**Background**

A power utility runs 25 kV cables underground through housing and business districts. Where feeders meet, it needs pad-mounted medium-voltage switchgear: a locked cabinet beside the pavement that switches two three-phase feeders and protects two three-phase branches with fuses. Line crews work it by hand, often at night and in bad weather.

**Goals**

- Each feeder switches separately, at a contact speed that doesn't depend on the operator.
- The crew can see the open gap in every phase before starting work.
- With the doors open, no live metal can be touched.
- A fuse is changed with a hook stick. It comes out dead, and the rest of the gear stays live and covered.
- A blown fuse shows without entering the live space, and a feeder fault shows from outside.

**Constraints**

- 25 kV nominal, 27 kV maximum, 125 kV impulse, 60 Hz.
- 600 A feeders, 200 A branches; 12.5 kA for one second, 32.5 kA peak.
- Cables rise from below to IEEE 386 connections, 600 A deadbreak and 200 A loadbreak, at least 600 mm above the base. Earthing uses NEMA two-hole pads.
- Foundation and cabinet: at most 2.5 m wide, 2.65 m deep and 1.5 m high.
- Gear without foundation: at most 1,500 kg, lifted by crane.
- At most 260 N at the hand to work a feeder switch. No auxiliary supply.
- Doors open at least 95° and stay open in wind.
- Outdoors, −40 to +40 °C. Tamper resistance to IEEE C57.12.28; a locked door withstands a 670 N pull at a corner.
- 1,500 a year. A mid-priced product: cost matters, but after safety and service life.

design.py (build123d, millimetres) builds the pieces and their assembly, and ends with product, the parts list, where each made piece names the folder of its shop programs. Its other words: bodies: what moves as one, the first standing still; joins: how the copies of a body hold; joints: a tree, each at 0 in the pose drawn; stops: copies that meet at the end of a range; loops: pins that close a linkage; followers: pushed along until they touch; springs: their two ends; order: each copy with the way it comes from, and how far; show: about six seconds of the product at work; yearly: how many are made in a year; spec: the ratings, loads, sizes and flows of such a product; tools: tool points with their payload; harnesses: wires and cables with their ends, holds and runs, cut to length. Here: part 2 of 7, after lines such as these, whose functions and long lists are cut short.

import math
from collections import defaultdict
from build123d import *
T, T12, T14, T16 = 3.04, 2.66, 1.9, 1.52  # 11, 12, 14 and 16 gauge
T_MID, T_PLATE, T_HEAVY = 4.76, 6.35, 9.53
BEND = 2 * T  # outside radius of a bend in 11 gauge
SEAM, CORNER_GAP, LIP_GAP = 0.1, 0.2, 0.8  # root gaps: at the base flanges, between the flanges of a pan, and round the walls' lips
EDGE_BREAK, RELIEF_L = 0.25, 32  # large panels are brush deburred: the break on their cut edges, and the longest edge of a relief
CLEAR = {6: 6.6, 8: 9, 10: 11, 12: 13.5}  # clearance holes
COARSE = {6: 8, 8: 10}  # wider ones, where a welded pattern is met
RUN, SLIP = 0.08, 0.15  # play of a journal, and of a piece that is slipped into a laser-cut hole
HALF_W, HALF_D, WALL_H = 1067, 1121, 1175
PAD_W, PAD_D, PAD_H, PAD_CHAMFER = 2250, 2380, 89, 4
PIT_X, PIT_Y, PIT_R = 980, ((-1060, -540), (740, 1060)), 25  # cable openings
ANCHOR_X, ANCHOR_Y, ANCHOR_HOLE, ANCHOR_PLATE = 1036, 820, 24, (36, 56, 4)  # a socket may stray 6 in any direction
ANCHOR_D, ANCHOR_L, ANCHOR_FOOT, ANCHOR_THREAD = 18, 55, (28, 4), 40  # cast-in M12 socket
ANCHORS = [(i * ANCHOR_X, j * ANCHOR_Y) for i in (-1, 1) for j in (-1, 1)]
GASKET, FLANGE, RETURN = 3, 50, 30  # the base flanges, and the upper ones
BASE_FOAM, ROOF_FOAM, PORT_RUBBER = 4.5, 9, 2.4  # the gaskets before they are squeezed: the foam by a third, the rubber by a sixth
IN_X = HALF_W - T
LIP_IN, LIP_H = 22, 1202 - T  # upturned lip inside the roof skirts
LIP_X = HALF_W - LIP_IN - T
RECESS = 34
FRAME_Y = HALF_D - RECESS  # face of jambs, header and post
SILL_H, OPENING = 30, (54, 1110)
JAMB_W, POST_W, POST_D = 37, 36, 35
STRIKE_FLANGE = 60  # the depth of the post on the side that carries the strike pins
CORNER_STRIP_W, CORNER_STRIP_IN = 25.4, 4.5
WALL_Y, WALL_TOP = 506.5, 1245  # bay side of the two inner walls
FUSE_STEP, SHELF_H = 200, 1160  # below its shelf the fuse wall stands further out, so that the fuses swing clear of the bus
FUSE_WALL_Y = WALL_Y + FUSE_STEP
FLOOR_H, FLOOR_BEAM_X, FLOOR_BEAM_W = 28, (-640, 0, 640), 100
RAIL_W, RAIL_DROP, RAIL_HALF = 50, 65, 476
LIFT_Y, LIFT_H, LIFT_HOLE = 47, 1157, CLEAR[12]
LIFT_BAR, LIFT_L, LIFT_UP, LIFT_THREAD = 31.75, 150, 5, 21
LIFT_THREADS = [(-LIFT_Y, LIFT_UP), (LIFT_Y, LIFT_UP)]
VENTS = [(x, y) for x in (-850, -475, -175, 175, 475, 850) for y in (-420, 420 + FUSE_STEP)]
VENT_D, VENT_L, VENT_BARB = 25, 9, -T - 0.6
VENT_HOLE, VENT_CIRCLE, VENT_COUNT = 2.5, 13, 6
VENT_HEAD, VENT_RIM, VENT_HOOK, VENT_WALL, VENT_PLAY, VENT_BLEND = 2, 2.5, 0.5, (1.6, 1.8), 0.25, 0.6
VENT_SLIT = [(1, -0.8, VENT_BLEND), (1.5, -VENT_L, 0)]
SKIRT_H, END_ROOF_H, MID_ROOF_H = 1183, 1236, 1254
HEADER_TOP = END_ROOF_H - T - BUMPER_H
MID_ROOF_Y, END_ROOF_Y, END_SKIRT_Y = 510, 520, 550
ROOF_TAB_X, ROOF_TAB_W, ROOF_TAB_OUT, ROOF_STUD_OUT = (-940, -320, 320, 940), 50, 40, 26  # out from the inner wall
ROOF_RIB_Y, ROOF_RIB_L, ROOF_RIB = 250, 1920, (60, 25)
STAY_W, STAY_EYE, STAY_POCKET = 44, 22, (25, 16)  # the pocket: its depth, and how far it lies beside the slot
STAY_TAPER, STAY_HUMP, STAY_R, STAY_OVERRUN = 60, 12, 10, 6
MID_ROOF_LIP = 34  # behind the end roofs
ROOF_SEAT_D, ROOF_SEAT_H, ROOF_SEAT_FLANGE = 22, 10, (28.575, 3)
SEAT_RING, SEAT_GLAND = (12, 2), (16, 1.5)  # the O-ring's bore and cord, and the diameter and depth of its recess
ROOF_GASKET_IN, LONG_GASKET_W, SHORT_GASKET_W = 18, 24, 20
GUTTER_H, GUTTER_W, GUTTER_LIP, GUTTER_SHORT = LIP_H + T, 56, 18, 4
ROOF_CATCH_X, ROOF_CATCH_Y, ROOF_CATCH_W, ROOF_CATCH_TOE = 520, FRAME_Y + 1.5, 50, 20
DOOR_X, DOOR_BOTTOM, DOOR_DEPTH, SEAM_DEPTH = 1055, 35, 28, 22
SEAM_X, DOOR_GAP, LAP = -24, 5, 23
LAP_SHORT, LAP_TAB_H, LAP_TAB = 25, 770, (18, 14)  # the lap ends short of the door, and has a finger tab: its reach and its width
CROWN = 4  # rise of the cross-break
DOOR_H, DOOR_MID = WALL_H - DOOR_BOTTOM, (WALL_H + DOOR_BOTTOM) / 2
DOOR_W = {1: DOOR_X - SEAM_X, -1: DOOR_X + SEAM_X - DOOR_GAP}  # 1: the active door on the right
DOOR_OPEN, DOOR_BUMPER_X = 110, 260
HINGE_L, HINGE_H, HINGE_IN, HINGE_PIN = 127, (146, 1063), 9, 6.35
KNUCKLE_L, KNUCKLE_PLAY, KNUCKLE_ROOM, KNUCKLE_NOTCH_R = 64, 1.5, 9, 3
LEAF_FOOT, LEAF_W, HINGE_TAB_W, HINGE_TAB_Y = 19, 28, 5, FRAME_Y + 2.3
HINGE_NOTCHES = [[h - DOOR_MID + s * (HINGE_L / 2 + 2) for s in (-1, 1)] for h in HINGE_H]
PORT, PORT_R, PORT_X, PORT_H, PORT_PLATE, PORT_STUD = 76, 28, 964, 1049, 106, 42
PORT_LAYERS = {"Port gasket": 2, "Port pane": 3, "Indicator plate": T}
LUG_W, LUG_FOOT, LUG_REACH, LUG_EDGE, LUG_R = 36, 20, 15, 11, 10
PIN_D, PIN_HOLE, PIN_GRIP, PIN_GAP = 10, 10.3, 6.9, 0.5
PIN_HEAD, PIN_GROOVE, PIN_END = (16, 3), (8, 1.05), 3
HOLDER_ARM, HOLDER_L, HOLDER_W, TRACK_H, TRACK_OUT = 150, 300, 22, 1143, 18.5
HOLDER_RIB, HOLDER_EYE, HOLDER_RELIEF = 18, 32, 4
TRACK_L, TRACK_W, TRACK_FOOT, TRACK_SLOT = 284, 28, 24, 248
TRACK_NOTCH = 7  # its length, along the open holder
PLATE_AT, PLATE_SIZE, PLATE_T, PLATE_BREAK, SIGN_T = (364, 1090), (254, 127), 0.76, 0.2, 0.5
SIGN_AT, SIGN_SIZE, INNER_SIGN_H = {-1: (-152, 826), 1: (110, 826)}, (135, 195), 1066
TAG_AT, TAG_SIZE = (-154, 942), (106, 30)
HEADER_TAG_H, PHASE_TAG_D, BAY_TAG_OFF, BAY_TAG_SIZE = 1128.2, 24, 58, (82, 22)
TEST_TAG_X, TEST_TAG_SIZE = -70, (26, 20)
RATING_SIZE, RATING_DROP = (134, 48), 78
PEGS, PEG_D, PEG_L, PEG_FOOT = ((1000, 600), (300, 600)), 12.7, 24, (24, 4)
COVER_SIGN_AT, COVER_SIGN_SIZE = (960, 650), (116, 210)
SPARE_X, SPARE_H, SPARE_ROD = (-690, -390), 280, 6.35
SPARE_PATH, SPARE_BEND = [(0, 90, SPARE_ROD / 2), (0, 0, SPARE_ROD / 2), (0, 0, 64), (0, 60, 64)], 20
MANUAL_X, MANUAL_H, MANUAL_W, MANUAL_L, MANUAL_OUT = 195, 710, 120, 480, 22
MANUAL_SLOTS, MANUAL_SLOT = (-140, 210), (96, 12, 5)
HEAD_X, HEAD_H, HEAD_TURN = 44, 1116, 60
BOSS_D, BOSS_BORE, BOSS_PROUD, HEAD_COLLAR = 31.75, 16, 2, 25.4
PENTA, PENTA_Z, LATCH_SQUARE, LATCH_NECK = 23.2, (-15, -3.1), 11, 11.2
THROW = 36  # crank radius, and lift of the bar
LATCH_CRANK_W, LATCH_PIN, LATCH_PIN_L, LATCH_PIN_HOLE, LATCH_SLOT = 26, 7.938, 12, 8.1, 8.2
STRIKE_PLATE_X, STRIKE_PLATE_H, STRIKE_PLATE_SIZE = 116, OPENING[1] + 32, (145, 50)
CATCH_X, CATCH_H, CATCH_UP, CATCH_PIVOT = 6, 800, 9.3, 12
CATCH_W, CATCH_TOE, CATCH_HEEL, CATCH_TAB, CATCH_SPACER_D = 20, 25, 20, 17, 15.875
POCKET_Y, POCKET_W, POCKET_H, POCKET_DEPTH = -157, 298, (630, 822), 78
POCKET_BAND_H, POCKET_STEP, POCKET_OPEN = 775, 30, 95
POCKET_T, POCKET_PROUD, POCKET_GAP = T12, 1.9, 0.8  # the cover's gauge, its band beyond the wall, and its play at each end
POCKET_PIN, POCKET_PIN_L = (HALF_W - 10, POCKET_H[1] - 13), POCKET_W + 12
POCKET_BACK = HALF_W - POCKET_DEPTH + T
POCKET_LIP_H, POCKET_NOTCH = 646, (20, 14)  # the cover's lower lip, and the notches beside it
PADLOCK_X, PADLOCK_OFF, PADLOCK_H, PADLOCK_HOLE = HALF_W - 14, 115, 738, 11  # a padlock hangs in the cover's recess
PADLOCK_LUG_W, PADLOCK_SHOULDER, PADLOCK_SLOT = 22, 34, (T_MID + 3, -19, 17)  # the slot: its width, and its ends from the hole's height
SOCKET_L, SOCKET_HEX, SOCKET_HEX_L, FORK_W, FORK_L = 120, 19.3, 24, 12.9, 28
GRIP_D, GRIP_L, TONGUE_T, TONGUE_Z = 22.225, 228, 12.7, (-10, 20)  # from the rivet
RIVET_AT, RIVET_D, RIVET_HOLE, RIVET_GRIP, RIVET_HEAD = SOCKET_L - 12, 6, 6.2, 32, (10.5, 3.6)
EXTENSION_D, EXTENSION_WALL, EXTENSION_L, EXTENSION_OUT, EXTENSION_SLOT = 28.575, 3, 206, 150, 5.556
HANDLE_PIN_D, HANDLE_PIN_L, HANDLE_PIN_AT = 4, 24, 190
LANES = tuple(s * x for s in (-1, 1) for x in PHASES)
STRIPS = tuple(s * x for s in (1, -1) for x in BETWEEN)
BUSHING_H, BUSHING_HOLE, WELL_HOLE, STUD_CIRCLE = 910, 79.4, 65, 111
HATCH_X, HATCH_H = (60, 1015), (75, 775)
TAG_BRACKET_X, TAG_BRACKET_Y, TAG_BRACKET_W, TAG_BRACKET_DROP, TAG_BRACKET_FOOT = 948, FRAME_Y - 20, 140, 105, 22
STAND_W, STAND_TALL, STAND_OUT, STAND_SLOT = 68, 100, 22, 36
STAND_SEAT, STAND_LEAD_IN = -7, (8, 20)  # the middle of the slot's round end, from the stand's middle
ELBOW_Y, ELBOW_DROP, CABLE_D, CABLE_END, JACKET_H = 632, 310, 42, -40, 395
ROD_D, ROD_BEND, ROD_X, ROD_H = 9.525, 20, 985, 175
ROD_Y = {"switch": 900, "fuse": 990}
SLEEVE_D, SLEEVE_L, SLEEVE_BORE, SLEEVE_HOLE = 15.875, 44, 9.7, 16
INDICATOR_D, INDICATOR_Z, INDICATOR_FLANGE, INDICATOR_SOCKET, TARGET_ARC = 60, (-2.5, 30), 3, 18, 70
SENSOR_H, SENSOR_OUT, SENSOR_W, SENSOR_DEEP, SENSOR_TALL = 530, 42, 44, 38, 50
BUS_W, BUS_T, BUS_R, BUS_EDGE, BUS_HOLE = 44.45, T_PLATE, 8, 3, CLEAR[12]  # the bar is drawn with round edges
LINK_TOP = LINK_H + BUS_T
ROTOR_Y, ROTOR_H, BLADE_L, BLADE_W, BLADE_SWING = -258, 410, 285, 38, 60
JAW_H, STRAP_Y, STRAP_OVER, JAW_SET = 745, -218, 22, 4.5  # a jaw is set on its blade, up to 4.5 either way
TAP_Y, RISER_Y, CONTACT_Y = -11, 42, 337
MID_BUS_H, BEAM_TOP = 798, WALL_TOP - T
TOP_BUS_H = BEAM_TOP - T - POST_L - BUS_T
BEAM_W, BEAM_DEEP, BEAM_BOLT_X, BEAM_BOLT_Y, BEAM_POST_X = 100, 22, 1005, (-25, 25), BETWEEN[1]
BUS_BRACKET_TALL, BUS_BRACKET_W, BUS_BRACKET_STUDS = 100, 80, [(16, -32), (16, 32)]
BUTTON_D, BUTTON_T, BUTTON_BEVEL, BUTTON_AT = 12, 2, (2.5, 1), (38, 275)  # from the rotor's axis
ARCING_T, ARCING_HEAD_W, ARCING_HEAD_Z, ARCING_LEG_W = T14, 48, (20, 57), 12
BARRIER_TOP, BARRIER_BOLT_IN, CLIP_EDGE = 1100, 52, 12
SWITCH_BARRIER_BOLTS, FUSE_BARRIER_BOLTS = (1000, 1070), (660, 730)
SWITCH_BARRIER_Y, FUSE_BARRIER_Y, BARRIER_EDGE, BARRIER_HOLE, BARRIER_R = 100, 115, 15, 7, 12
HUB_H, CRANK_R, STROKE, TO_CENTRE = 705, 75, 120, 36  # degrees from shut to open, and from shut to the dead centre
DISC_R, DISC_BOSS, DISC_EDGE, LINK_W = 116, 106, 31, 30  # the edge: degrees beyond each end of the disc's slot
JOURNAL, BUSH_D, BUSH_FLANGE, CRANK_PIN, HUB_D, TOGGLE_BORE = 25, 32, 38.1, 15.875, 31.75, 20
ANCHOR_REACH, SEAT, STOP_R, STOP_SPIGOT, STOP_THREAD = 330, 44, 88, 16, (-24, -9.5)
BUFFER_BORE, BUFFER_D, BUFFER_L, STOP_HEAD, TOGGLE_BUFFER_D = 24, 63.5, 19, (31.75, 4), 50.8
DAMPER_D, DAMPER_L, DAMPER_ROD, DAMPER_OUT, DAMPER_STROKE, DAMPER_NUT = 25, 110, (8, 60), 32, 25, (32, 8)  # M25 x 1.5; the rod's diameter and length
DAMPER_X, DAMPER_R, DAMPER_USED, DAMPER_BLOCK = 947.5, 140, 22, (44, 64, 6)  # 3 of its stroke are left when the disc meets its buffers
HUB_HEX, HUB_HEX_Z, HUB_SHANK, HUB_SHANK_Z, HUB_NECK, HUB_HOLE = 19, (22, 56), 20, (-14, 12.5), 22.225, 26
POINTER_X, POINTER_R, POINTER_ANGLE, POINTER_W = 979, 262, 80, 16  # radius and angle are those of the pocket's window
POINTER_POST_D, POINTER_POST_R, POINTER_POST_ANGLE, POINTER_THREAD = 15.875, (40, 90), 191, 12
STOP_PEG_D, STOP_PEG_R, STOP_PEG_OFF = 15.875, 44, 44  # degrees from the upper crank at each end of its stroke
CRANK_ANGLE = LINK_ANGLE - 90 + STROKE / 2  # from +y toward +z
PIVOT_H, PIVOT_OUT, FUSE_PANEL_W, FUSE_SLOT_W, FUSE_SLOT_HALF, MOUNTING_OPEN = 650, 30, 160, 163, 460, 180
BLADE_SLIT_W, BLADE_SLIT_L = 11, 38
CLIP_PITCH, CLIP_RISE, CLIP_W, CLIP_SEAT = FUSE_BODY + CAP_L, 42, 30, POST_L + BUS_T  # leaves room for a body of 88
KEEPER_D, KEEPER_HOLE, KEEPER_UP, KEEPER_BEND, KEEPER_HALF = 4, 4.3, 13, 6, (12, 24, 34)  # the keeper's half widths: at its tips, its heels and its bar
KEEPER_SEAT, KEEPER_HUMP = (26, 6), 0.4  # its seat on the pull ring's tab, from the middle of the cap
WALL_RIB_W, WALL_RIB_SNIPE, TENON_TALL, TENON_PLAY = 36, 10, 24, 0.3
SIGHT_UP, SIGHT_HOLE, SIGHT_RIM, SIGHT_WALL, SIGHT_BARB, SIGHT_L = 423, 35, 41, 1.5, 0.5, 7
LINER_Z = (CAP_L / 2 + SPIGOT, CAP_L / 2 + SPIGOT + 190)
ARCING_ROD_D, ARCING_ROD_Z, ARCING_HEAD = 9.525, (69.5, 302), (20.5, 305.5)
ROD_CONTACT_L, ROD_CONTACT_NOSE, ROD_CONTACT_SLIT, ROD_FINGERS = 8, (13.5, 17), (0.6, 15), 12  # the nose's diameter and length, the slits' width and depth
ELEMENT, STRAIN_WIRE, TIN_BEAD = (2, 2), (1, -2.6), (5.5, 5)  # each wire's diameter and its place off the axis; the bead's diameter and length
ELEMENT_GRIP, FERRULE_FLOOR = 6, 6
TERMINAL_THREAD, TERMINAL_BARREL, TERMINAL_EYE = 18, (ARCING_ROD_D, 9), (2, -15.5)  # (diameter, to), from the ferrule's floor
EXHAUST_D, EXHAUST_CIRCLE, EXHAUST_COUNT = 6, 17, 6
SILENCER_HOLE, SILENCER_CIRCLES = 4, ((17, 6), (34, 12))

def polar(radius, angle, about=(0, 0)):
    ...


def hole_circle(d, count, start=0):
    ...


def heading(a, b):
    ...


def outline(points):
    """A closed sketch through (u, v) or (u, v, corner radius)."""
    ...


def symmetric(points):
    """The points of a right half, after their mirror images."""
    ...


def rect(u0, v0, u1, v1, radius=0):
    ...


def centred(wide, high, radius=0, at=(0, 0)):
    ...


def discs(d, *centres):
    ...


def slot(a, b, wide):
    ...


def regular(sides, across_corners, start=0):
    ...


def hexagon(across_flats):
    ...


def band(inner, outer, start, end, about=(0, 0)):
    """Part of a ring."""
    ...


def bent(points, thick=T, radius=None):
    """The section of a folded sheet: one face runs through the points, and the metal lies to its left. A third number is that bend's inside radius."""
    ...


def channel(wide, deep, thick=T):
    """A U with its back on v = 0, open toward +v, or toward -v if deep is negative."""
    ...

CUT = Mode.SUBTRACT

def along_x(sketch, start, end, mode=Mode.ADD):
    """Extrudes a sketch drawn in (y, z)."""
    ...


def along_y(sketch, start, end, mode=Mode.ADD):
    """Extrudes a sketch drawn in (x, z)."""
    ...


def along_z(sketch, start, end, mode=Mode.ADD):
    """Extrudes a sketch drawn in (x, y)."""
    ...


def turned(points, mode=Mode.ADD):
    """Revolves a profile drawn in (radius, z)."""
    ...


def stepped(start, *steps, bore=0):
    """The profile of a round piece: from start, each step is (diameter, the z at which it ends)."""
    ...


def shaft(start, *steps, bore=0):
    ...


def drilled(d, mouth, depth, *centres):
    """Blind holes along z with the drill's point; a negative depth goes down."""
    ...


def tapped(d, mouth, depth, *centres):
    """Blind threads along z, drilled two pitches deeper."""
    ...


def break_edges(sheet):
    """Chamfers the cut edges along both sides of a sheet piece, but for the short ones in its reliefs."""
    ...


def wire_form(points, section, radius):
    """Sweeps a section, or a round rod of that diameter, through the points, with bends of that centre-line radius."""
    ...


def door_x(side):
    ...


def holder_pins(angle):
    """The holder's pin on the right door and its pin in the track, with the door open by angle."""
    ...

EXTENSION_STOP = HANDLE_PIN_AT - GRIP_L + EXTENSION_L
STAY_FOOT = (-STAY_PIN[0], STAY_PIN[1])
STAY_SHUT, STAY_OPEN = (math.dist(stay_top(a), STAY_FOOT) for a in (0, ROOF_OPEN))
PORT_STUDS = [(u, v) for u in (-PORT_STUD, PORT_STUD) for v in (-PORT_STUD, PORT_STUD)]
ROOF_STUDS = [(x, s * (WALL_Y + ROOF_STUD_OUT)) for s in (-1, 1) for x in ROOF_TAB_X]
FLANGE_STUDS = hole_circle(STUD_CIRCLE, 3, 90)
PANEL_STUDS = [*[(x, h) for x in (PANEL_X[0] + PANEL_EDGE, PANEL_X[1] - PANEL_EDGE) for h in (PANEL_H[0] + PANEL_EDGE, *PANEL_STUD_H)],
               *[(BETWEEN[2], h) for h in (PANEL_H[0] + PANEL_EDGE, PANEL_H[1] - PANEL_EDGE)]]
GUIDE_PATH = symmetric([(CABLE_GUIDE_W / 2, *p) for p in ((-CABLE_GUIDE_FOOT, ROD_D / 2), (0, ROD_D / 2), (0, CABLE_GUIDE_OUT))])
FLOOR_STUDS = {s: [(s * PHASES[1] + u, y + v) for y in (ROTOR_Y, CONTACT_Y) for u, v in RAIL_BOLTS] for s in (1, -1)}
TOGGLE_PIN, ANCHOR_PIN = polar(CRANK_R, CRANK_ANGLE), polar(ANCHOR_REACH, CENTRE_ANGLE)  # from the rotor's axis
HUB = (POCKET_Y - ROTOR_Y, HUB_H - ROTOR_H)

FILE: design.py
TOGGLE_SPRING_L = math.dist(TOGGLE_PIN, ANCHOR_PIN) - 2 * SEAT
FIXTURE_HOLES = [(-62, -15), (30, 150), (HUB[0], HUB[1] - 80), (240, -110)]  # hold the plate while it is bored
BUFFER_HALF = math.degrees(math.asin(BUFFER_D / 2 / STOP_R))
STOP_ANGLES = (CRANK_ANGLE + DISC_EDGE + BUFFER_HALF, 360 + CRANK_ANGLE - STROKE - DISC_EDGE - BUFFER_HALF)
STOP_PINS = [polar(STOP_R, angle) for angle in STOP_ANGLES]
EAR_LEAN = math.degrees(math.atan2(DAMPER_USED / 2, DAMPER_R))  # the ear's face leans so far to each side while it drives the damper
EAR_ANGLE = 270 - EAR_LEAN + BLADE_SWING
DAMPER_NOSE = (DAMPER_USED / 2 - DAMPER_OUT, -DAMPER_R)
STOP_PEGS = [polar(STOP_PEG_R, angle, HUB) for angle in (CRANK_ANGLE + STOP_PEG_OFF, CRANK_ANGLE - STROKE - STOP_PEG_OFF)]
POINTER_POSTS = [polar(r, POINTER_POST_ANGLE) for r in POINTER_POST_R]
SHUT_TARGET, OPEN_TARGET = (polar(POINTER_R, POINTER_ANGLE + turn) for turn in (0, BLADE_SWING))
BAY_Y = {"switch": WALL_Y, "fuse": FUSE_WALL_Y}
BUTTON = (ROTOR_Y + BUTTON_AT[0] - STRAP_Y - BUS_T - ARCING_T, ROTOR_H + BUTTON_AT[1] - JAW_H)  # from the arcing contact's back, and from the jaw
EXHAUST_HOLES, SILENCER_HOLES = hole_circle(EXHAUST_CIRCLE, EXHAUST_COUNT), [(0, 0), *(at for ring in SILENCER_CIRCLES for at in hole_circle(*ring))]
ELEMENT_FOOT = LINER_Z[0] + TERMINAL_BARREL[1] - ELEMENT_GRIP
ELEMENT_L = ARCING_ROD_Z[0] + ELEMENT_GRIP - ELEMENT_FOOT
WIRE_HOLES = [(d + SEAM, (x, 0)) for d, x in (ELEMENT, STRAIN_WIRE)]
ROD_SLITS = range(0, 180, 360 // ROD_FINGERS)
KEEPER_BAR = (CLIP_RISE - KEEPER_UP + KEEPER_SEAT[0] + KEEPER_D / 2, KEEPER_SEAT[1])  # from the keeper's pivot
KEEPER_PATH = [(x, 0, z) for x, z in symmetric([(KEEPER_HALF[2], math.hypot(*KEEPER_BAR)), (KEEPER_HALF[1], 0), (KEEPER_HALF[0], 0)])]
RISER_OUT, RISER_BEND = RISER_Y - TAP_Y + BUS_T / 2, 2.5 * BUS_T
RISER_FOOT = [(0, -BUS_W / 2, BUS_T / 2), (0, RISER_OUT, BUS_T / 2)]
SHORT_RISER = [*RISER_FOOT, (0, RISER_OUT, MID_BUS_H - LINK_TOP + BUS_W / 2)]
LONG_RISER = [*RISER_FOOT, *((0, y, TOP_BUS_H - LINK_TOP - BUS_T / 2) for y in (RISER_OUT, -BUS_W / 2))]


# ======== Pad and shell
def anchor_bodies(top, places, mode=Mode.ADD):
    along_z(discs(ANCHOR_D, *places), top - ANCHOR_L, top, mode)
    along_z(discs(ANCHOR_FOOT[0], *places), top - ANCHOR_L, top - ANCHOR_L + ANCHOR_FOOT[1], mode)


def make_pad():
    with BuildPart() as pad:
        along_z(centred(PAD_W, PAD_D), 0, PAD_H)
        chamfer(pad.edges().group_by(Axis.Z)[-1], PAD_CHAMFER)
        along_z([rect(-PIT_X, front, PIT_X, back, PIT_R) for front, back in PIT_Y], 0, PAD_H, CUT)
        anchor_bodies(PAD_H, ANCHORS, CUT)
    return pad.part


def make_anchor_plate():
    """Bridges the wide hole in the base flange, wherever the socket lies under it"""
    with BuildPart() as plate:
        along_z(centred(*ANCHOR_PLATE), 0, T_PLATE)
        along_z(discs(CLEAR[12]), 0, T_PLATE, CUT)
    return plate.part


def flat_strip(long, wide, thick, radius=0):
    with BuildPart() as strip:
        along_z(centred(long, wide, radius), 0, thick)
    return strip.part


def make_side_gasket():
    with BuildPart() as gasket:
        along_z(rect(-FLANGE, -HALF_D, 0, HALF_D), 0, BASE_FOAM)
        along_z(discs(ANCHOR_HOLE, *[(ANCHOR_X - HALF_W, s * ANCHOR_Y) for s in (-1, 1)]), 0, BASE_FOAM, CUT)
    return gasket.part


def make_end_gasket():
    return flat_strip(2 * (HALF_W - FLANGE), FLANGE, BASE_FOAM)


def make_long_roof_gasket():
    return flat_strip(2 * (LIP_X - LIP_GAP), LONG_GASKET_W, ROOF_FOAM)


def make_short_roof_gasket():
    return flat_strip(2 * (WALL_Y - ROOF_GASKET_IN) - LONG_GASKET_W, SHORT_GASKET_W, ROOF_FOAM)


def side_wall(side, deburred):
    """The outer face is x = 0."""
    with BuildPart() as wall:
        along_y(bent([(-FLANGE, GASKET), (0, GASKET), (0, WALL_H), (-LIP_IN, WALL_H), (-LIP_IN, LIP_H)]), -HALF_D, HALF_D)
        along_x([rect(s * FRAME_Y, WALL_H - BEND, s * HALF_D, LIP_H) for s in (-1, 1)], -FLANGE, 0, CUT)
        along_x(rect(POCKET_Y - POCKET_W / 2, POCKET_H[0], POCKET_Y + POCKET_W / 2, POCKET_H[1], 1), -T, 0, CUT)
        along_x([centred(HINGE_TAB_W, HINGE_L + 1, at=(s * HINGE_TAB_Y, h)) for s in (-1, 1) for h in HINGE_H], -T, 0, CUT)  # the hinges are tabbed in
        along_x(discs(LIFT_HOLE, (-LIFT_Y, LIFT_H), (LIFT_Y, LIFT_H)), -T, 0, CUT)
        along_z(discs(ANCHOR_HOLE, *[(ANCHOR_X - HALF_W, s * ANCHOR_Y) for s in (-1, 1)]), 0, GASKET + T, CUT)
        if deburred:
            break_edges(wall.part)
        if side < 0:
            mirror(about=Plane.YZ, mode=Mode.REPLACE)
    return wall.part


def make_right_wall(deburred=True):
    return side_wall(1, deburred)


def make_left_wall(deburred=True):
    return side_wall(-1, deburred)


def notch_for_base(y=0):
    along_y([rect(s * (HALF_W - FLANGE - SEAM), 0, s * HALF_W, GASKET + BEND + SEAM) for s in (-1, 1)], y, y + FLANGE, CUT)


def notch_for_lip():
    along_y([rect(s * (LIP_X - LIP_GAP), WALL_H - BEND - LIP_GAP, s * HALF_W, MID_ROOF_H) for s in (-1, 1)], 0, FLANGE, CUT)


def make_sill():
    with BuildPart() as sill:
        along_x(bent([(RECESS, OPENING[0]), (RECESS, SILL_H), (0, SILL_H), (0, GASKET), (FLANGE, GASKET)]), -IN_X, IN_X)
        notch_for_base()
    return sill.part


def make_header():
    with BuildPart() as header:
        along_x(bent([(RETURN, HEADER_TOP), (0, HEADER_TOP), (0, OPENING[1]), (RETURN, OPENING[1])]), -IN_X, IN_X)
        notch_for_lip()
    return header.part


def make_jamb():
    half = (OPENING[1] - OPENING[0]) / 2
    with BuildPart() as jamb:
        along_z(bent([(-JAMB_W, RETURN), (-JAMB_W, 0), (0, 0)]), -half, half)
    return jamb.part


def make_corner_strip():
    return flat_strip(T_PLATE, CORNER_STRIP_W, WALL_H - SILL_H)


def make_centre_post():
    half = POST_W / 2
    with BuildPart() as post:
        along_z(bent([(-half, POST_D), (-half, 0), (half, 0), (half, STRIKE_FLANGE)]), *OPENING)
    return post.part


def divider(end, deburred):
    front, back, foot, top = -FRAME_Y + T, -BAY_Y[end], GASKET + T, SHELF_H
    with BuildPart() as sheet:
        along_x(outline([(front, foot), (back, foot), (back, top), (front + RETURN, top), (front + RETURN, OPENING[1]), (front, OPENING[1])]), -T / 2, T / 2)
        along_x(discs(PIN_HOLE, STAY_FOOT) + discs(SLEEVE_HOLE, (-ROD_Y[end], ROD_H)), -T, T, CUT)
        if deburred:
            break_edges(sheet.part)
    return sheet.part


def make_divider(deburred=True):
    return divider("switch", deburred)


def make_fuse_divider(deburred=True):
    return divider("fuse", deburred)


def inner_wall(section, openings):
    """The bay side of its top is y = 0; the flanges point into the compartment. The gap under its foot lets the floor's vents breathe."""
    with BuildPart() as wall:
        along_x(bent([(RETURN, WALL_TOP), (0, WALL_TOP), *section]), -IN_X, IN_X)
        foot = section[-2][0]
        notch_for_base(foot)
        notch_for_lip()
        along_y(openings, foot, foot + T, CUT)
    return wall.part


def make_switch_wall():
    hatches = [rect(s * HATCH_X[0], HATCH_H[0], s * HATCH_X[1], HATCH_H[1], 10) for s in (-1, 1)]
    studs = discs(8, *[(s * x, h) for s in (-1, 1) for x, h in PANEL_STUDS]) + discs(10, *[(x + u, BUSHING_H + v) for x in LANES for u, v in FLANGE_STUDS])
    return inner_wall([(0, GASKET), (FLANGE, GASKET)], hatches + studs + discs(BUSHING_HOLE, *[(x, BUSHING_H) for x in LANES]))


def mortise():
    """Takes the tenon of a wall rib, which stands beside the barrier."""
    return centred(T_PLATE + TENON_PLAY, TENON_TALL + TENON_PLAY, at=((T_MID + T_PLATE) / 2, 0))


def make_fuse_wall():
    """Each opening has a slit at its top, narrower than a finger, for the mounting's blade"""
    half, low, high = FUSE_SLOT_W / 2, PIVOT_H - FUSE_SLOT_HALF, PIVOT_H + FUSE_SLOT_HALF
    edge = [(half, low, 3), (half, high, 3), (BLADE_SLIT_W / 2, high, 0), (BLADE_SLIT_W / 2, high + BLADE_SLIT_L, 3)]
    section = [(0, SHELF_H), (-FUSE_STEP, SHELF_H), (-FUSE_STEP, GASKET), (RETURN - FUSE_STEP, GASKET)]
    openings = [Pos(x, 0) * outline(symmetric(edge)) for x in LANES] + [Pos(x, PIVOT_H) * mortise() for x in STRIPS]
    return inner_wall(section, openings + discs(8, *[(-x, MID_BUS_H + up) for x, up in BUS_BRACKET_STUDS]))


def make_wall_rib():
    """Stitch welded behind a strip of the fuse wall from floor to shelf, it takes a hook stick's jerk of 890 N at 60 MPa.
    Its tenon locates the pivot bracket, and its ear carries the barrier. x counts from the wall's bay side, and y is the height"""
    foot, top, edge, ear = FLOOR_H + LIP_GAP, SHELF_H - T - LIP_GAP, T + WALL_RIB_W, BARRIER_BOLT_IN + CLIP_EDGE
    low, high = FUSE_BARRIER_BOLTS[0] - BARRIER_EDGE, FUSE_BARRIER_BOLTS[1] + BARRIER_EDGE
    back = [(T + WALL_RIB_SNIPE, top), (T, top - WALL_RIB_SNIPE), (T, foot + WALL_RIB_SNIPE), (T + WALL_RIB_SNIPE, foot)]
    front = [(edge, foot), (edge, low - ear + edge), (ear, low), (ear, high), (edge, high + ear - edge), (edge, top)]
    with BuildPart() as rib:
        along_z(outline([*back, *((*corner, BARRIER_R) for corner in front)]), 0, T_PLATE)
        along_z(centred(2 * T, TENON_TALL, at=(0, PIVOT_H)), 0, T_PLATE)
        along_z(discs(6, *[(BARRIER_BOLT_IN, h) for h in FUSE_BARRIER_BOLTS]), 0, T_PLATE, CUT)  # M6
    return rib.part


def make_floor():
    """Shuts the live compartment off from the ground"""
    with BuildPart() as floor:
        along_x(Pos(FUSE_STEP / 2, 0) * channel(WALL_Y + FUSE_WALL_Y - 2 * BEND, GASKET + T - FLOOR_H), -IN_X, IN_X)
        along_y([rect(s * (HALF_W - FLANGE - 1), -FLOOR_H, s * HALF_W, -18) for s in (-1, 1)], -WALL_Y, FUSE_WALL_Y, CUT)
        along_z(discs(VENT_D, *VENTS) + discs(8, *FLOOR_STUDS[1], *FLOOR_STUDS[-1]), -T, 0, CUT)
    return floor.part


def make_floor_beam():
    """Carries the switches' weight to the base flanges of the inner walls"""
    half = WALL_Y - 2 * BEND - LIP_GAP
    with BuildPart() as beam:
        along_y(channel(FLOOR_BEAM_W, GASKET + 2 * T - FLOOR_H), -half, half + FUSE_STEP)
    return beam.part


def vent_slits(mode):
    slit = outline(symmetric(VENT_SLIT))
    for along in (along_x, along_y):
        along(slit, -VENT_D / 2 - 1.5, VENT_D / 2 + 1.5, mode)


def make_vent_plug():
    """Snaps into the floor; lets condensation out and keeps insects out"""
    r = VENT_D / 2
    head = [(0, VENT_HEAD), (r + VENT_RIM - SEAM, VENT_HEAD, 0.8), (r + VENT_RIM, 0)]
    shank = [(r - VENT_PLAY, z, VENT_BLEND) for z in (0, -T - SEAM)]
    barb = [(r + VENT_HOOK, -T - SEAM), (r + VENT_HOOK, VENT_BARB), (r - VENT_HOOK, -VENT_L)]
    with BuildPart() as plug:
        turned([*head, *shank, *barb, (r - VENT_WALL[0], -VENT_L), (r - VENT_WALL[1], 0, VENT_BLEND), (0, 0)])
        along_z(discs(VENT_HOLE, (0, 0), *hole_circle(VENT_CIRCLE, VENT_COUNT)), 0, VENT_HEAD, CUT)
        vent_slits(CUT)
    return plug.part


def make_roof_rail():
    """Closes the compartment under the middle roof, and carries the bus beam"""
    with BuildPart() as rail:
        along_y(bent([(0, -RAIL_DROP), (0, 0), (-RAIL_W, 0)]), T - WALL_Y, WALL_Y - T)
        along_x([rect(s * RAIL_HALF, -BEND - LIP_GAP, s * WALL_Y, 0) for s in (-1, 1)], -RAIL_W, 0, CUT)
        along_z(discs(CLEAR[8], *[(BEAM_BOLT_X - LIP_X, side * (TAP_Y + y)) for y in BEAM_BOLT_Y for side in (-1, 1)]), -T, 0, CUT)
    return rail.part


def make_gutter(deburred=True):
    """Carries the roof hinges, and drains the joint between the roofs to both sides"""
    with BuildPart() as gutter:
        along_x(bent([(0, -RETURN), (0, 0), (-GUTTER_W, 0), (-GUTTER_W, GUTTER_LIP)]), GUTTER_SHORT - IN_X, IN_X - GUTTER_SHORT)
        along_z([rect(s * (LIP_X - 1), -BEND - 1, s * HALF_W, 0) for s in (-1, 1)], -RETURN, 0, CUT)
        along_z(discs(ROOF_SEAT_D + SLIP, *[(x, -ROOF_STUD_OUT) for x in ROOF_TAB_X]), -T, 0, CUT)
        if deburred:
            break_edges(gutter.part)
    return gutter.part


def make_roof_seat():
    """A standpipe, seal welded through the gutter's floor, z = 0. It lifts the roof's tab out of the water, and its bare flange earths the nut on the dry side"""
    (flange, thick), (gland, deep) = ROOF_SEAT_FLANGE, SEAT_GLAND
    with BuildPart() as seat:
        shaft(-T - thick, (flange, -T), (ROOF_SEAT_D, ROOF_SEAT_H))
        turned(stepped(-T - thick, (COARSE[8], ROOF_SEAT_H - deep), (gland, ROOF_SEAT_H)), CUT)
    return seat.part


def make_lifting_socket():
    """Takes the two bolts of a lifting tab in blind threads, and spreads their load over the wall."""
    with BuildPart() as socket:
        along_z(centred(LIFT_L, LIFT_BAR), 0, LIFT_BAR)
        tapped(12, 0, LIFT_THREAD, *LIFT_THREADS)
    return socket.part


def pan(wide, high, deep, skirt=None):
    """A four-sided pan with closed corners, its back on z = 0, open toward -z. The sides along x are skirt deep."""
    skirt = skirt or deep
    along_y(channel(wide, -deep), BEND - high / 2, high / 2 - BEND)
    along_x(channel(high, -skirt), BEND - wide / 2, wide / 2 - BEND)
    along_z([rect(s * (wide / 2 - T), -high / 2, s * wide / 2, high / 2) for s in (-1, 1)], -deep, -BEND)
    along_z([rect(T + CORNER_GAP - wide / 2, s * (high / 2 - T), wide / 2 - T - CORNER_GAP, s * high / 2) for s in (-1, 1)], -skirt, -BEND)


def pocket(side):
    """x runs along the wall, y upward from the pocket's middle."""
    middle, deep = sum(POCKET_H) / 2, POCKET_DEPTH - T
    with BuildPart() as box:
        pan(POCKET_W + 2 * T, POCKET_H[1] - POCKET_H[0] + 2 * T, deep)
        along_z(discs(HUB_HOLE, (0, HUB_H - middle)) + discs(SIGHT_HOLE, (side * (HUB[0] - SHUT_TARGET[0]), ROTOR_H + SHUT_TARGET[1] - middle)), -T, 0, CUT)
        along_x(discs(CLEAR[6], (POCKET_PIN[1] - middle, IN_X - POCKET_PIN[0] - deep)), -POCKET_W, POCKET_W, CUT)
    return box.part


def make_right_pocket():
    return pocket(1)


def make_left_pocket():
    return pocket(-1)


def pocket_cover(side):
    """The hinge is the y axis, and +x is outside."""
    bore, face, half = HINGE_PIN / 2, HALF_W + POCKET_PROUD - POCKET_PIN[0], POCKET_W / 2 - POCKET_GAP
    step, lip, inner = POCKET_BAND_H - POCKET_PIN[1], POCKET_LIP_H - POCKET_PIN[1], HALF_W - POCKET_STEP - POCKET_PIN[0]
    wide, low, high = PADLOCK_SLOT
    with BuildPart() as cover:
        along_y(bent([(face, lip), (inner, lip), (inner, step), (face, step), (face, bore + POCKET_T), (0, bore + POCKET_T)], POCKET_T), -half, half)
        along_y(band(bore, bore + POCKET_T, 90, 360), -half, half)
        along_x([rect(s * (half - POCKET_NOTCH[0]), lip - POCKET_T, s * half, lip + POCKET_NOTCH[1]) for s in (-1, 1)], inner - POCKET_T, face, CUT)
        along_x(Pos(-side * PADLOCK_OFF, PADLOCK_H - POCKET_PIN[1]) * rect(-wide / 2, low, wide / 2, high, 2), inner - POCKET_T, inner, CUT)
    return cover.part


def make_right_pocket_cover():
    return pocket_cover(1)


def make_left_pocket_cover():
    return pocket_cover(-1)


def make_padlock_lug():
    """Reaches from the pocket's back through the cover's slot; its shoulder stops the cover"""
    eye, half, shoulder = PADLOCK_X - POCKET_BACK, PADLOCK_LUG_W / 2, HALF_W - POCKET_STEP - POCKET_T - POCKET_BACK
    nose = [(shoulder, -half), (eye + half, -half, half - 1), (eye + half, half, half - 1)]
    with BuildPart() as lug:
        along_z(outline([(0, -PADLOCK_SHOULDER), (shoulder, -PADLOCK_SHOULDER, 2), *nose, (0, half)]), -T_MID / 2, T_MID / 2)
        along_z(discs(PADLOCK_HOLE, (eye, 0)), -T_MID, T_MID, CUT)
    return lug.part


def round_pin(d, long, bore=0):
    with BuildPart() as pin:
        turned([(bore / 2, 0), (d / 2 - 0.4, 0), (d / 2, 0.4), (d / 2, long - 0.4), (d / 2 - 0.4, long), (bore / 2, long)])
    return pin.part


def make_pocket_pin():
    return round_pin(HINGE_PIN, POCKET_PIN_L)


def make_handle_socket():
    """Long enough to bring the grip out of the pocket, with room for the hand beside the wall"""
    with BuildPart() as socket:
        shaft(0, (HUB_D, SOCKET_L))
        drilled(19.5, 0, SOCKET_HEX_L + 6)
        along_z(hexagon(SOCKET_HEX), 0, SOCKET_HEX_L, CUT)  # fits the 19 mm hub
        along_z(centred(FORK_W, 2 * HUB_D), SOCKET_L - FORK_L, SOCKET_L, CUT)
        along_x(discs(RIVET_HOLE, (0, RIVET_AT)), -HUB_D, HUB_D, CUT)
    return socket.part


def make_handle_grip():
    """Swings square to its socket, to either side"""
    with BuildPart() as grip:
        shaft(TONGUE_Z[0], (GRIP_D, GRIP_L))
        along_z([rect(s * TONGUE_T / 2, -GRIP_D, s * GRIP_D, GRIP_D) for s in (-1, 1)], *TONGUE_Z, CUT)
        along_x(discs(RIVET_HOLE) + discs(HANDLE_PIN_D - 0.02, (0, HANDLE_PIN_AT)), -GRIP_D, GRIP_D, CUT)
    return grip.part


def make_handle_sleeve(slotted=True):
    """Draws out along the grip as far as its slot lets it, so that 230 N at the hand work the switch"""
    with BuildPart() as sleeve:
        turned(stepped(0, (EXTENSION_D, EXTENSION_L), bore=EXTENSION_D - 2 * EXTENSION_WALL))
        if slotted:
            along_x(slot((0, EXTENSION_STOP - EXTENSION_OUT), (0, EXTENSION_STOP), EXTENSION_SLOT), 0, EXTENSION_D, CUT)
    return sleeve.part


def make_tag_bracket():
    with BuildPart() as bracket:
        along_x(bent([(TAG_BRACKET_FOOT, 0), (0, 0), (0, -TAG_BRACKET_DROP)], T14), -TAG_BRACKET_W / 2, TAG_BRACKET_W / 2)
    return bracket.part


def make_strike_plate():
    return flat_strip(*STRIKE_PLATE_SIZE, T16, 5)


def make_parking_stand():
    """A stand-off bushing slides into its slot, to park an elbow that is taken off."""
    half, top, (flare, lead) = STAND_SLOT / 2, STAND_TALL / 2, STAND_LEAD_IN
    with BuildPart() as stand:
        along_y(Pos(0, STAND_OUT) * channel(STAND_W, -STAND_OUT, T12), -top, top)
        along_z(outline(symmetric([(half, STAND_SEAT - half, half), (half, top - lead), (half + flare, top)])), STAND_OUT - T, STAND_OUT, CUT)
    return stand.part


def make_spare_fuse_hook():
    """A pair of them cradles a spare fuse on the fuse bay's door"""
    with BuildPart() as hook:
        wire_form(SPARE_PATH, SPARE_ROD, SPARE_BEND)
    return hook.part


def make_cable_guide():
    """A fork that keeps a branch cable out of the mounting's swing"""
    with BuildPart() as guide:
        wire_form(GUIDE_PATH, ROD_D, ROD_BEND)
    return guide.part

# ======== Roofs
def make_middle_roof(deburred=True):
    """Its tabs stand on seats above the gutters, and their studs are nutted inside the locked bays"""
    foot, toe = GUTTER_H + ROOF_SEAT_H + T - MID_ROOF_H, WALL_Y + ROOF_TAB_OUT
    tabs = [bent([(s * toe, foot), (s * MID_ROOF_Y, foot), (s * MID_ROOF_Y, -BEND)][::s]) for s in (-1, 1)]
    with BuildPart() as roof:
        pan(2 * HALF_W, 2 * MID_ROOF_Y, MID_ROOF_H - SKIRT_H, MID_ROOF_LIP)
        for x in ROOF_TAB_X:
            along_x(tabs, x - ROOF_TAB_W / 2, x + ROOF_TAB_W / 2)
        along_z(discs(8, *ROOF_STUDS), foot - T, foot, CUT)
        if deburred:
            break_edges(roof.part)
    return roof.part


def make_roof_rib():
    """Keeps the middle roof from sagging into a puddle"""
    wide, deep = ROOF_RIB
    with BuildPart() as rib:
        along_x(channel(wide, -deep), -ROOF_RIB_L / 2, ROOF_RIB_L / 2)
    return rib.part


def make_end_roof(deburred=True):
    """The front face is y = 0."""
    deep, back, skirt_end = END_ROOF_H - SKIRT_H, HALF_D - END_ROOF_Y, HALF_D - END_SKIRT_Y
    with BuildPart() as roof:
        along_x(bent([(back, 0), (0, 0), (0, -deep)]), BEND - HALF_W, HALF_W - BEND)
        along_y(channel(2 * HALF_W, -deep), BEND, skirt_end)
        along_z([rect(s * IN_X, 0, s * HALF_W, BEND) for s in (-1, 1)] + [rect(CORNER_GAP - IN_X, 0, IN_X - CORNER_GAP, T)], -deep, -BEND)
        if deburred:
            break_edges(roof.part)
    return roof.part


def make_roof_catch():
    """One reaches under each door's top flange"""
    drop = END_ROOF_H - WALL_H + 3
    with BuildPart() as catch:
        along_x(bent([(-ROOF_CATCH_TOE, -drop - T), (0, -drop - T), (0, 0), (-ROOF_CATCH_TOE, 0)]), -ROOF_CATCH_W / 2, ROOF_CATCH_W / 2)
    return catch.part


def make_roof_stay():
    """With the roof right up, the stay's weight swings the pocket over the pin, and the roof settles into it"""
    end, half, eye, (deep, aside) = STAY_OPEN - (PIN_HOLE - PIN_D) / 2, STAY_W / 2, STAY_EYE / 2, STAY_POCKET
    hump = [(end - 2 * STAY_TAPER, -half), (end - STAY_TAPER, -half - STAY_HUMP, STAY_R), (end + half, -half - STAY_HUMP, STAY_R)]
    track = [(STAY_SHUT - STAY_OVERRUN, 0), (end, 0), (end, -aside), (end - deep, -aside)]
    with BuildPart() as stay:
        along_z(outline([(-eye, -eye, STAY_R), (STAY_TAPER, -half), *hump, (end + half, half, STAY_R), (STAY_TAPER, half), (-eye, eye, STAY_R)]), 0, T)
        along_z(discs(PIN_HOLE), 0, T, CUT)
        for a, b in zip(track, track[1:]):
            along_z(slot(a, b, PIN_HOLE), 0, T, CUT)
    return stay.part


def make_lug():
    """Welded on by its foot, y = 0."""
    with BuildPart() as lug:
        along_x(bent([(0, LUG_FOOT), (0, 0), (LUG_REACH + LUG_EDGE, 0)]), -LUG_W / 2, LUG_W / 2)
        fillet(lug.edges().filter_by(Axis.Z).group_by(Axis.Y)[-1], LUG_R)
        along_z(discs(PIN_HOLE, (0, LUG_REACH)), 0, T, CUT)
    return lug.part


def headed_pin(grip):
    with BuildPart() as pin:
        shaft(-grip - PIN_END, (PIN_D, -grip - PIN_GROOVE[1]), (PIN_GROOVE[0], -grip), (PIN_D, 0), PIN_HEAD)  # groove for DIN 6799
    return pin.part


def make_clevis_pin():
    return headed_pin(PIN_GRIP)


# ======== Hinges: the pin is the z axis, +x points to the free edge and +y inward
def make_fixed_leaf():
    bore, foot = HINGE_PIN / 2, RECESS - HINGE_IN
    with BuildPart() as leaf:
        along_z(bent([(bore + T12, 0), (bore + T12, foot), (-LEAF_FOOT, foot)], T12), -HINGE_L / 2, HINGE_L / 2)
        along_z(band(bore, bore + T12, 90, 360), -HINGE_L / 2, HINGE_L / 2)
        along_x(centred(2 * KNUCKLE_ROOM, KNUCKLE_L + KNUCKLE_PLAY, KNUCKLE_NOTCH_R), -KNUCKLE_ROOM, KNUCKLE_ROOM, CUT)
    return leaf.part


def make_moving_leaf():
    outer = HINGE_IN - T
    with BuildPart() as leaf:
        along_z(rect(0, -outer, LEAF_W, T12 - outer), -KNUCKLE_L / 2, KNUCKLE_L / 2)
        along_z(band(outer - T12, outer, 0, 270), -KNUCKLE_L / 2, KNUCKLE_L / 2)
    return leaf.part


def make_hinge_pin():
    return round_pin(HINGE_PIN, HINGE_L)


# ======== Doors: the middle of the face is the origin, +y is inward
def cross_break(side, y, mode):
    flat = centred(DOOR_W[side] - 2 * BEND, DOOR_H - 2 * BEND)
    loft([Pos(0, y, 0) * Plane.XZ.location * flat, Vertex(0, y - CROWN, 0)], ruled=True, mode=mode)


def lap_notches():
    edge = DOOR_W[-1] / 2
    return [rect(edge + BEND, s * (DOOR_H / 2 - LAP_SHORT), edge + 2 * LAP, s * DOOR_H / 2) for s in (-1, 1)]


def door(side, port, crowned=True):
    half_w, half_h = DOOR_W[side] / 2, DOOR_H / 2
    if side > 0:
        edges = [(-half_w, SEAM_DEPTH), (-half_w, 0), (half_w, 0), (half_w, DOOR_DEPTH)]
    else:  # the passive door's lap lies under the active door
        edges = [(-half_w, DOOR_DEPTH), (-half_w, 0), (half_w, 0), (half_w, DOOR_DEPTH - T), (half_w + LAP, DOOR_DEPTH - T)]
    with BuildPart() as leaf:
        along_z(bent(edges), BEND - half_h, half_h - BEND)
        along_x(bent([(DOOR_DEPTH, half_h), (0, half_h), (0, -half_h), (DOOR_DEPTH, -half_h)]), BEND - half_w, half_w - BEND)
        if crowned:
            cross_break(side, 0, Mode.ADD)
            cross_break(side, T, CUT)
        along_x([rect(BEND, low, DOOR_DEPTH, high) for low, high in HINGE_NOTCHES], side * (half_w - T), side * half_w, CUT)
        if side < 0:
            along_y(lap_notches(), DOOR_DEPTH - BEND, DOOR_DEPTH, CUT)
            along_y(centred(2 * LAP_TAB[0], LAP_TAB[1], T, (half_w + LAP, LAP_TAB_H - DOOR_MID)), DOOR_DEPTH - T, DOOR_DEPTH)
        if port:
            along_y(centred(PORT, PORT, PORT_R, (side * PORT_X - door_x(side), PORT_H - DOOR_MID)), -CROWN, T, CUT)
            if crowned:
                chamfer([edge for edge in leaf.edges(Select.LAST) if edge.length > BEND], EDGE_BREAK)
        if side > 0:
            along_y(discs(BOSS_D + 0.25, (HEAD_X - door_x(side), HEAD_H - DOOR_MID)), -CROWN, T, CUT)
    return leaf.part


def make_active_switch_door():
    return door(1, True)


def make_passive_switch_door():
    return door(-1, True)


def make_active_fuse_door():
    return door(1, False)


def make_passive_fuse_door():
    return door(-1, False)


def port_layer(thick, opening, hole=CLEAR[6]):
    with BuildPart() as layer:
        along_z(centred(PORT_PLATE, PORT_PLATE, 8), 0, thick)
        along_z(discs(hole, *PORT_STUDS) + opening, 0, thick, CUT)
    return layer.part


def make_port_frame():
    return port_layer(T, [centred(PORT, PORT, PORT_R)], 6)


def make_port_gasket():
    return port_layer(PORT_RUBBER, [centred(PORT, PORT, PORT_R)])


def make_port_pane():
    return port_layer(PORT_LAYERS["Port pane"], [])


def make_indicator_plate():
    return port_layer(PORT_LAYERS["Indicator plate"], discs(INDICATOR_D + 2))


def make_fault_indicator():
    """The target shows in two windows."""
    windows = [band(6, INDICATOR_D / 2 - 4, middle - TARGET_ARC / 2, middle + TARGET_ARC / 2) for middle in (0, 180)]
    with BuildPart() as indicator:
        add(port_layer(INDICATOR_FLANGE, []))
        turned(stepped(INDICATOR_Z[0], (INDICATOR_D, INDICATOR_Z[1])))
        along_z(windows, INDICATOR_Z[0], -1, CUT)
    return indicator.part


def make_fault_sensor():
    """A split core that clips round the cable, the z axis"""
    with BuildPart() as sensor:
        along_z(discs(CABLE_D + 8), -10, 10)
        along_z(centred(SENSOR_W, SENSOR_DEEP, 5, (0, -SENSOR_OUT)), -SENSOR_TALL / 2, SENSOR_TALL / 2)
        along_z(discs(CABLE_D), -SENSOR_TALL / 2, SENSOR_TALL / 2, CUT)
    return sensor.part


def make_nameplate(deburred=True):
    with BuildPart() as plate:
        along_z(centred(*PLATE_SIZE, 3), 0, PLATE_T)
        if deburred:
            chamfer(plate.edges().filter_by(Plane.XY), PLATE_BREAK)
    return plate.part


def make_number_tag():
    return flat_strip(*TAG_SIZE, SIGN_T, 3)


def make_phase_tag():
    return make_ring(0, PHASE_TAG_D, SIGN_T)


def make_bay_tag():
    return flat_strip(*BAY_TAG_SIZE, SIGN_T, 3)


def make_test_tag():
    return flat_strip(*TEST_TAG_SIZE, SIGN_T, 3)


def make_rating_label():
    return flat_strip(*RATING_SIZE, SIGN_T, 3)


def make_warning_sign():
    return flat_strip(*SIGN_SIZE, SIGN_T, 6)


def make_danger_sign():
    return flat_strip(*COVER_SIGN_SIZE, SIGN_T, 6)


def make_door_peg():
    with BuildPart() as peg:
        shaft(0, PEG_FOOT, (PEG_D, PEG_L))
    return peg.part


def make_manual_holder():
    half = MANUAL_L / 2
    with BuildPart() as holder:
        along_y(Pos(0, MANUAL_OUT) * channel(MANUAL_W, -MANUAL_OUT, T16), -half, half)
        along_x(bent([(0, MANUAL_OUT), (-half - 2 * T16, MANUAL_OUT), (-half - 2 * T16, 1)], T16), 2 * T16 - MANUAL_W / 2, MANUAL_W / 2 - 2 * T16)
        along_x(outline([(half - 100, 0), (half, 0), (half, 2)]), -MANUAL_W, MANUAL_W, CUT)  # clears the door's cross-break
        along_z([centred(*MANUAL_SLOT, (0, up)) for up in MANUAL_SLOTS], 0, MANUAL_OUT, CUT)
    return holder.part


def make_holder_track():
    """The header's face is y = 0. The notch lies in line with the open holder, so wind on the door drives the pin into it; a pull on the holder frees it."""
    half, (back, aside) = TRACK_SLOT / 2, polar(TRACK_NOTCH, heading(*holder_pins(DOOR_OPEN)))
    with BuildPart() as track:
        along_x(bent([(-TRACK_W, -T12), (0, -T12), (0, TRACK_FOOT - T12)], T12), -TRACK_L / 2, TRACK_L / 2)
        along_z(slot((-half, -TRACK_OUT), (half, -TRACK_OUT), PIN_HOLE), -T12, 0, CUT)
        along_z([slot((s * half, -TRACK_OUT), (s * (half + back), aside - TRACK_OUT), PIN_HOLE) for s in (-1, 1)], -T12, 0, CUT)
    return track.part


def flat_link(long, wide, thick, hole):
    with BuildPart() as link:
        along_z(slot((0, 0), (long, 0), wide), 0, thick)
        along_z(discs(hole, (0, 0), (long, 0)), 0, thick, CUT)
    return link.part


def make_door_holder():
    """Its upturned edge keeps it from buckling when wind pushes the open door"""
    half = HOLDER_W / 2
    with BuildPart() as holder:
        add(flat_link(HOLDER_L, HOLDER_W, T, PIN_HOLE))
        along_z(rect(HOLDER_EYE - HOLDER_RELIEF, half - BEND - 1, HOLDER_L - HOLDER_EYE + HOLDER_RELIEF, half), 0, T, CUT)
        along_x(bent([(-half, 0), (half, 0), (half, HOLDER_RIB)]), HOLDER_EYE, HOLDER_L - HOLDER_EYE)
    return holder.part


def make_turn_catch():
    """Keeps the passive door shut while the active one is open"""
    with BuildPart() as catch:
        along_y(bent([(-CATCH_TOE, 0), (CATCH_HEEL, 0), (CATCH_HEEL, CATCH_TAB)], T12), -CATCH_W / 2, CATCH_W / 2)
        along_z(discs(CATCH_PIVOT), 0, T12, CUT)
    return catch.part


def make_catch_spacer():
    """The catch turns on its spigot"""
    with BuildPart() as spacer:
        shaft(0, (CATCH_SPACER_D, CATCH_UP), (CATCH_PIVOT - 0.3, CATCH_UP + T12 - 0.1), bore=8.5)
    return spacer.part


# ======== Latch
def make_latch_boss():
    with BuildPart() as boss:
        shaft(0, (BOSS_D, LATCH_NECK - 0.2), bore=BOSS_BORE)
    return boss.part


def make_latch_head():
    """z points into the door, from the boss's outer face."""
    with BuildPart() as head:
        shaft(PENTA_Z[1], (HEAD_COLLAR, -0.1))
        along_z(discs(BOSS_BORE - 0.1), -0.1, LATCH_NECK)
        along_z(regular(5, PENTA, 90), *PENTA_Z)  # penta head, 21 from flat to point
        along_z(centred(LATCH_SQUARE, LATCH_SQUARE), LATCH_NECK, LATCH_NECK + T_MID)
        tapped(6, LATCH_NECK + T_MID, -12.5)
    return head.part


def make_latch_crank():
    with BuildPart() as crank:
        along_z(slot((0, 0), (THROW, 0), LATCH_CRANK_W), 0, T_MID)
        along_z([centred(LATCH_SQUARE + SLIP, LATCH_SQUARE + SLIP)] + discs(LATCH_PIN_HOLE, (THROW, 0)), 0, T_MID, CUT)
    return crank.part


def make_latch_pin():
    return round_pin(LATCH_PIN, LATCH_PIN_L)
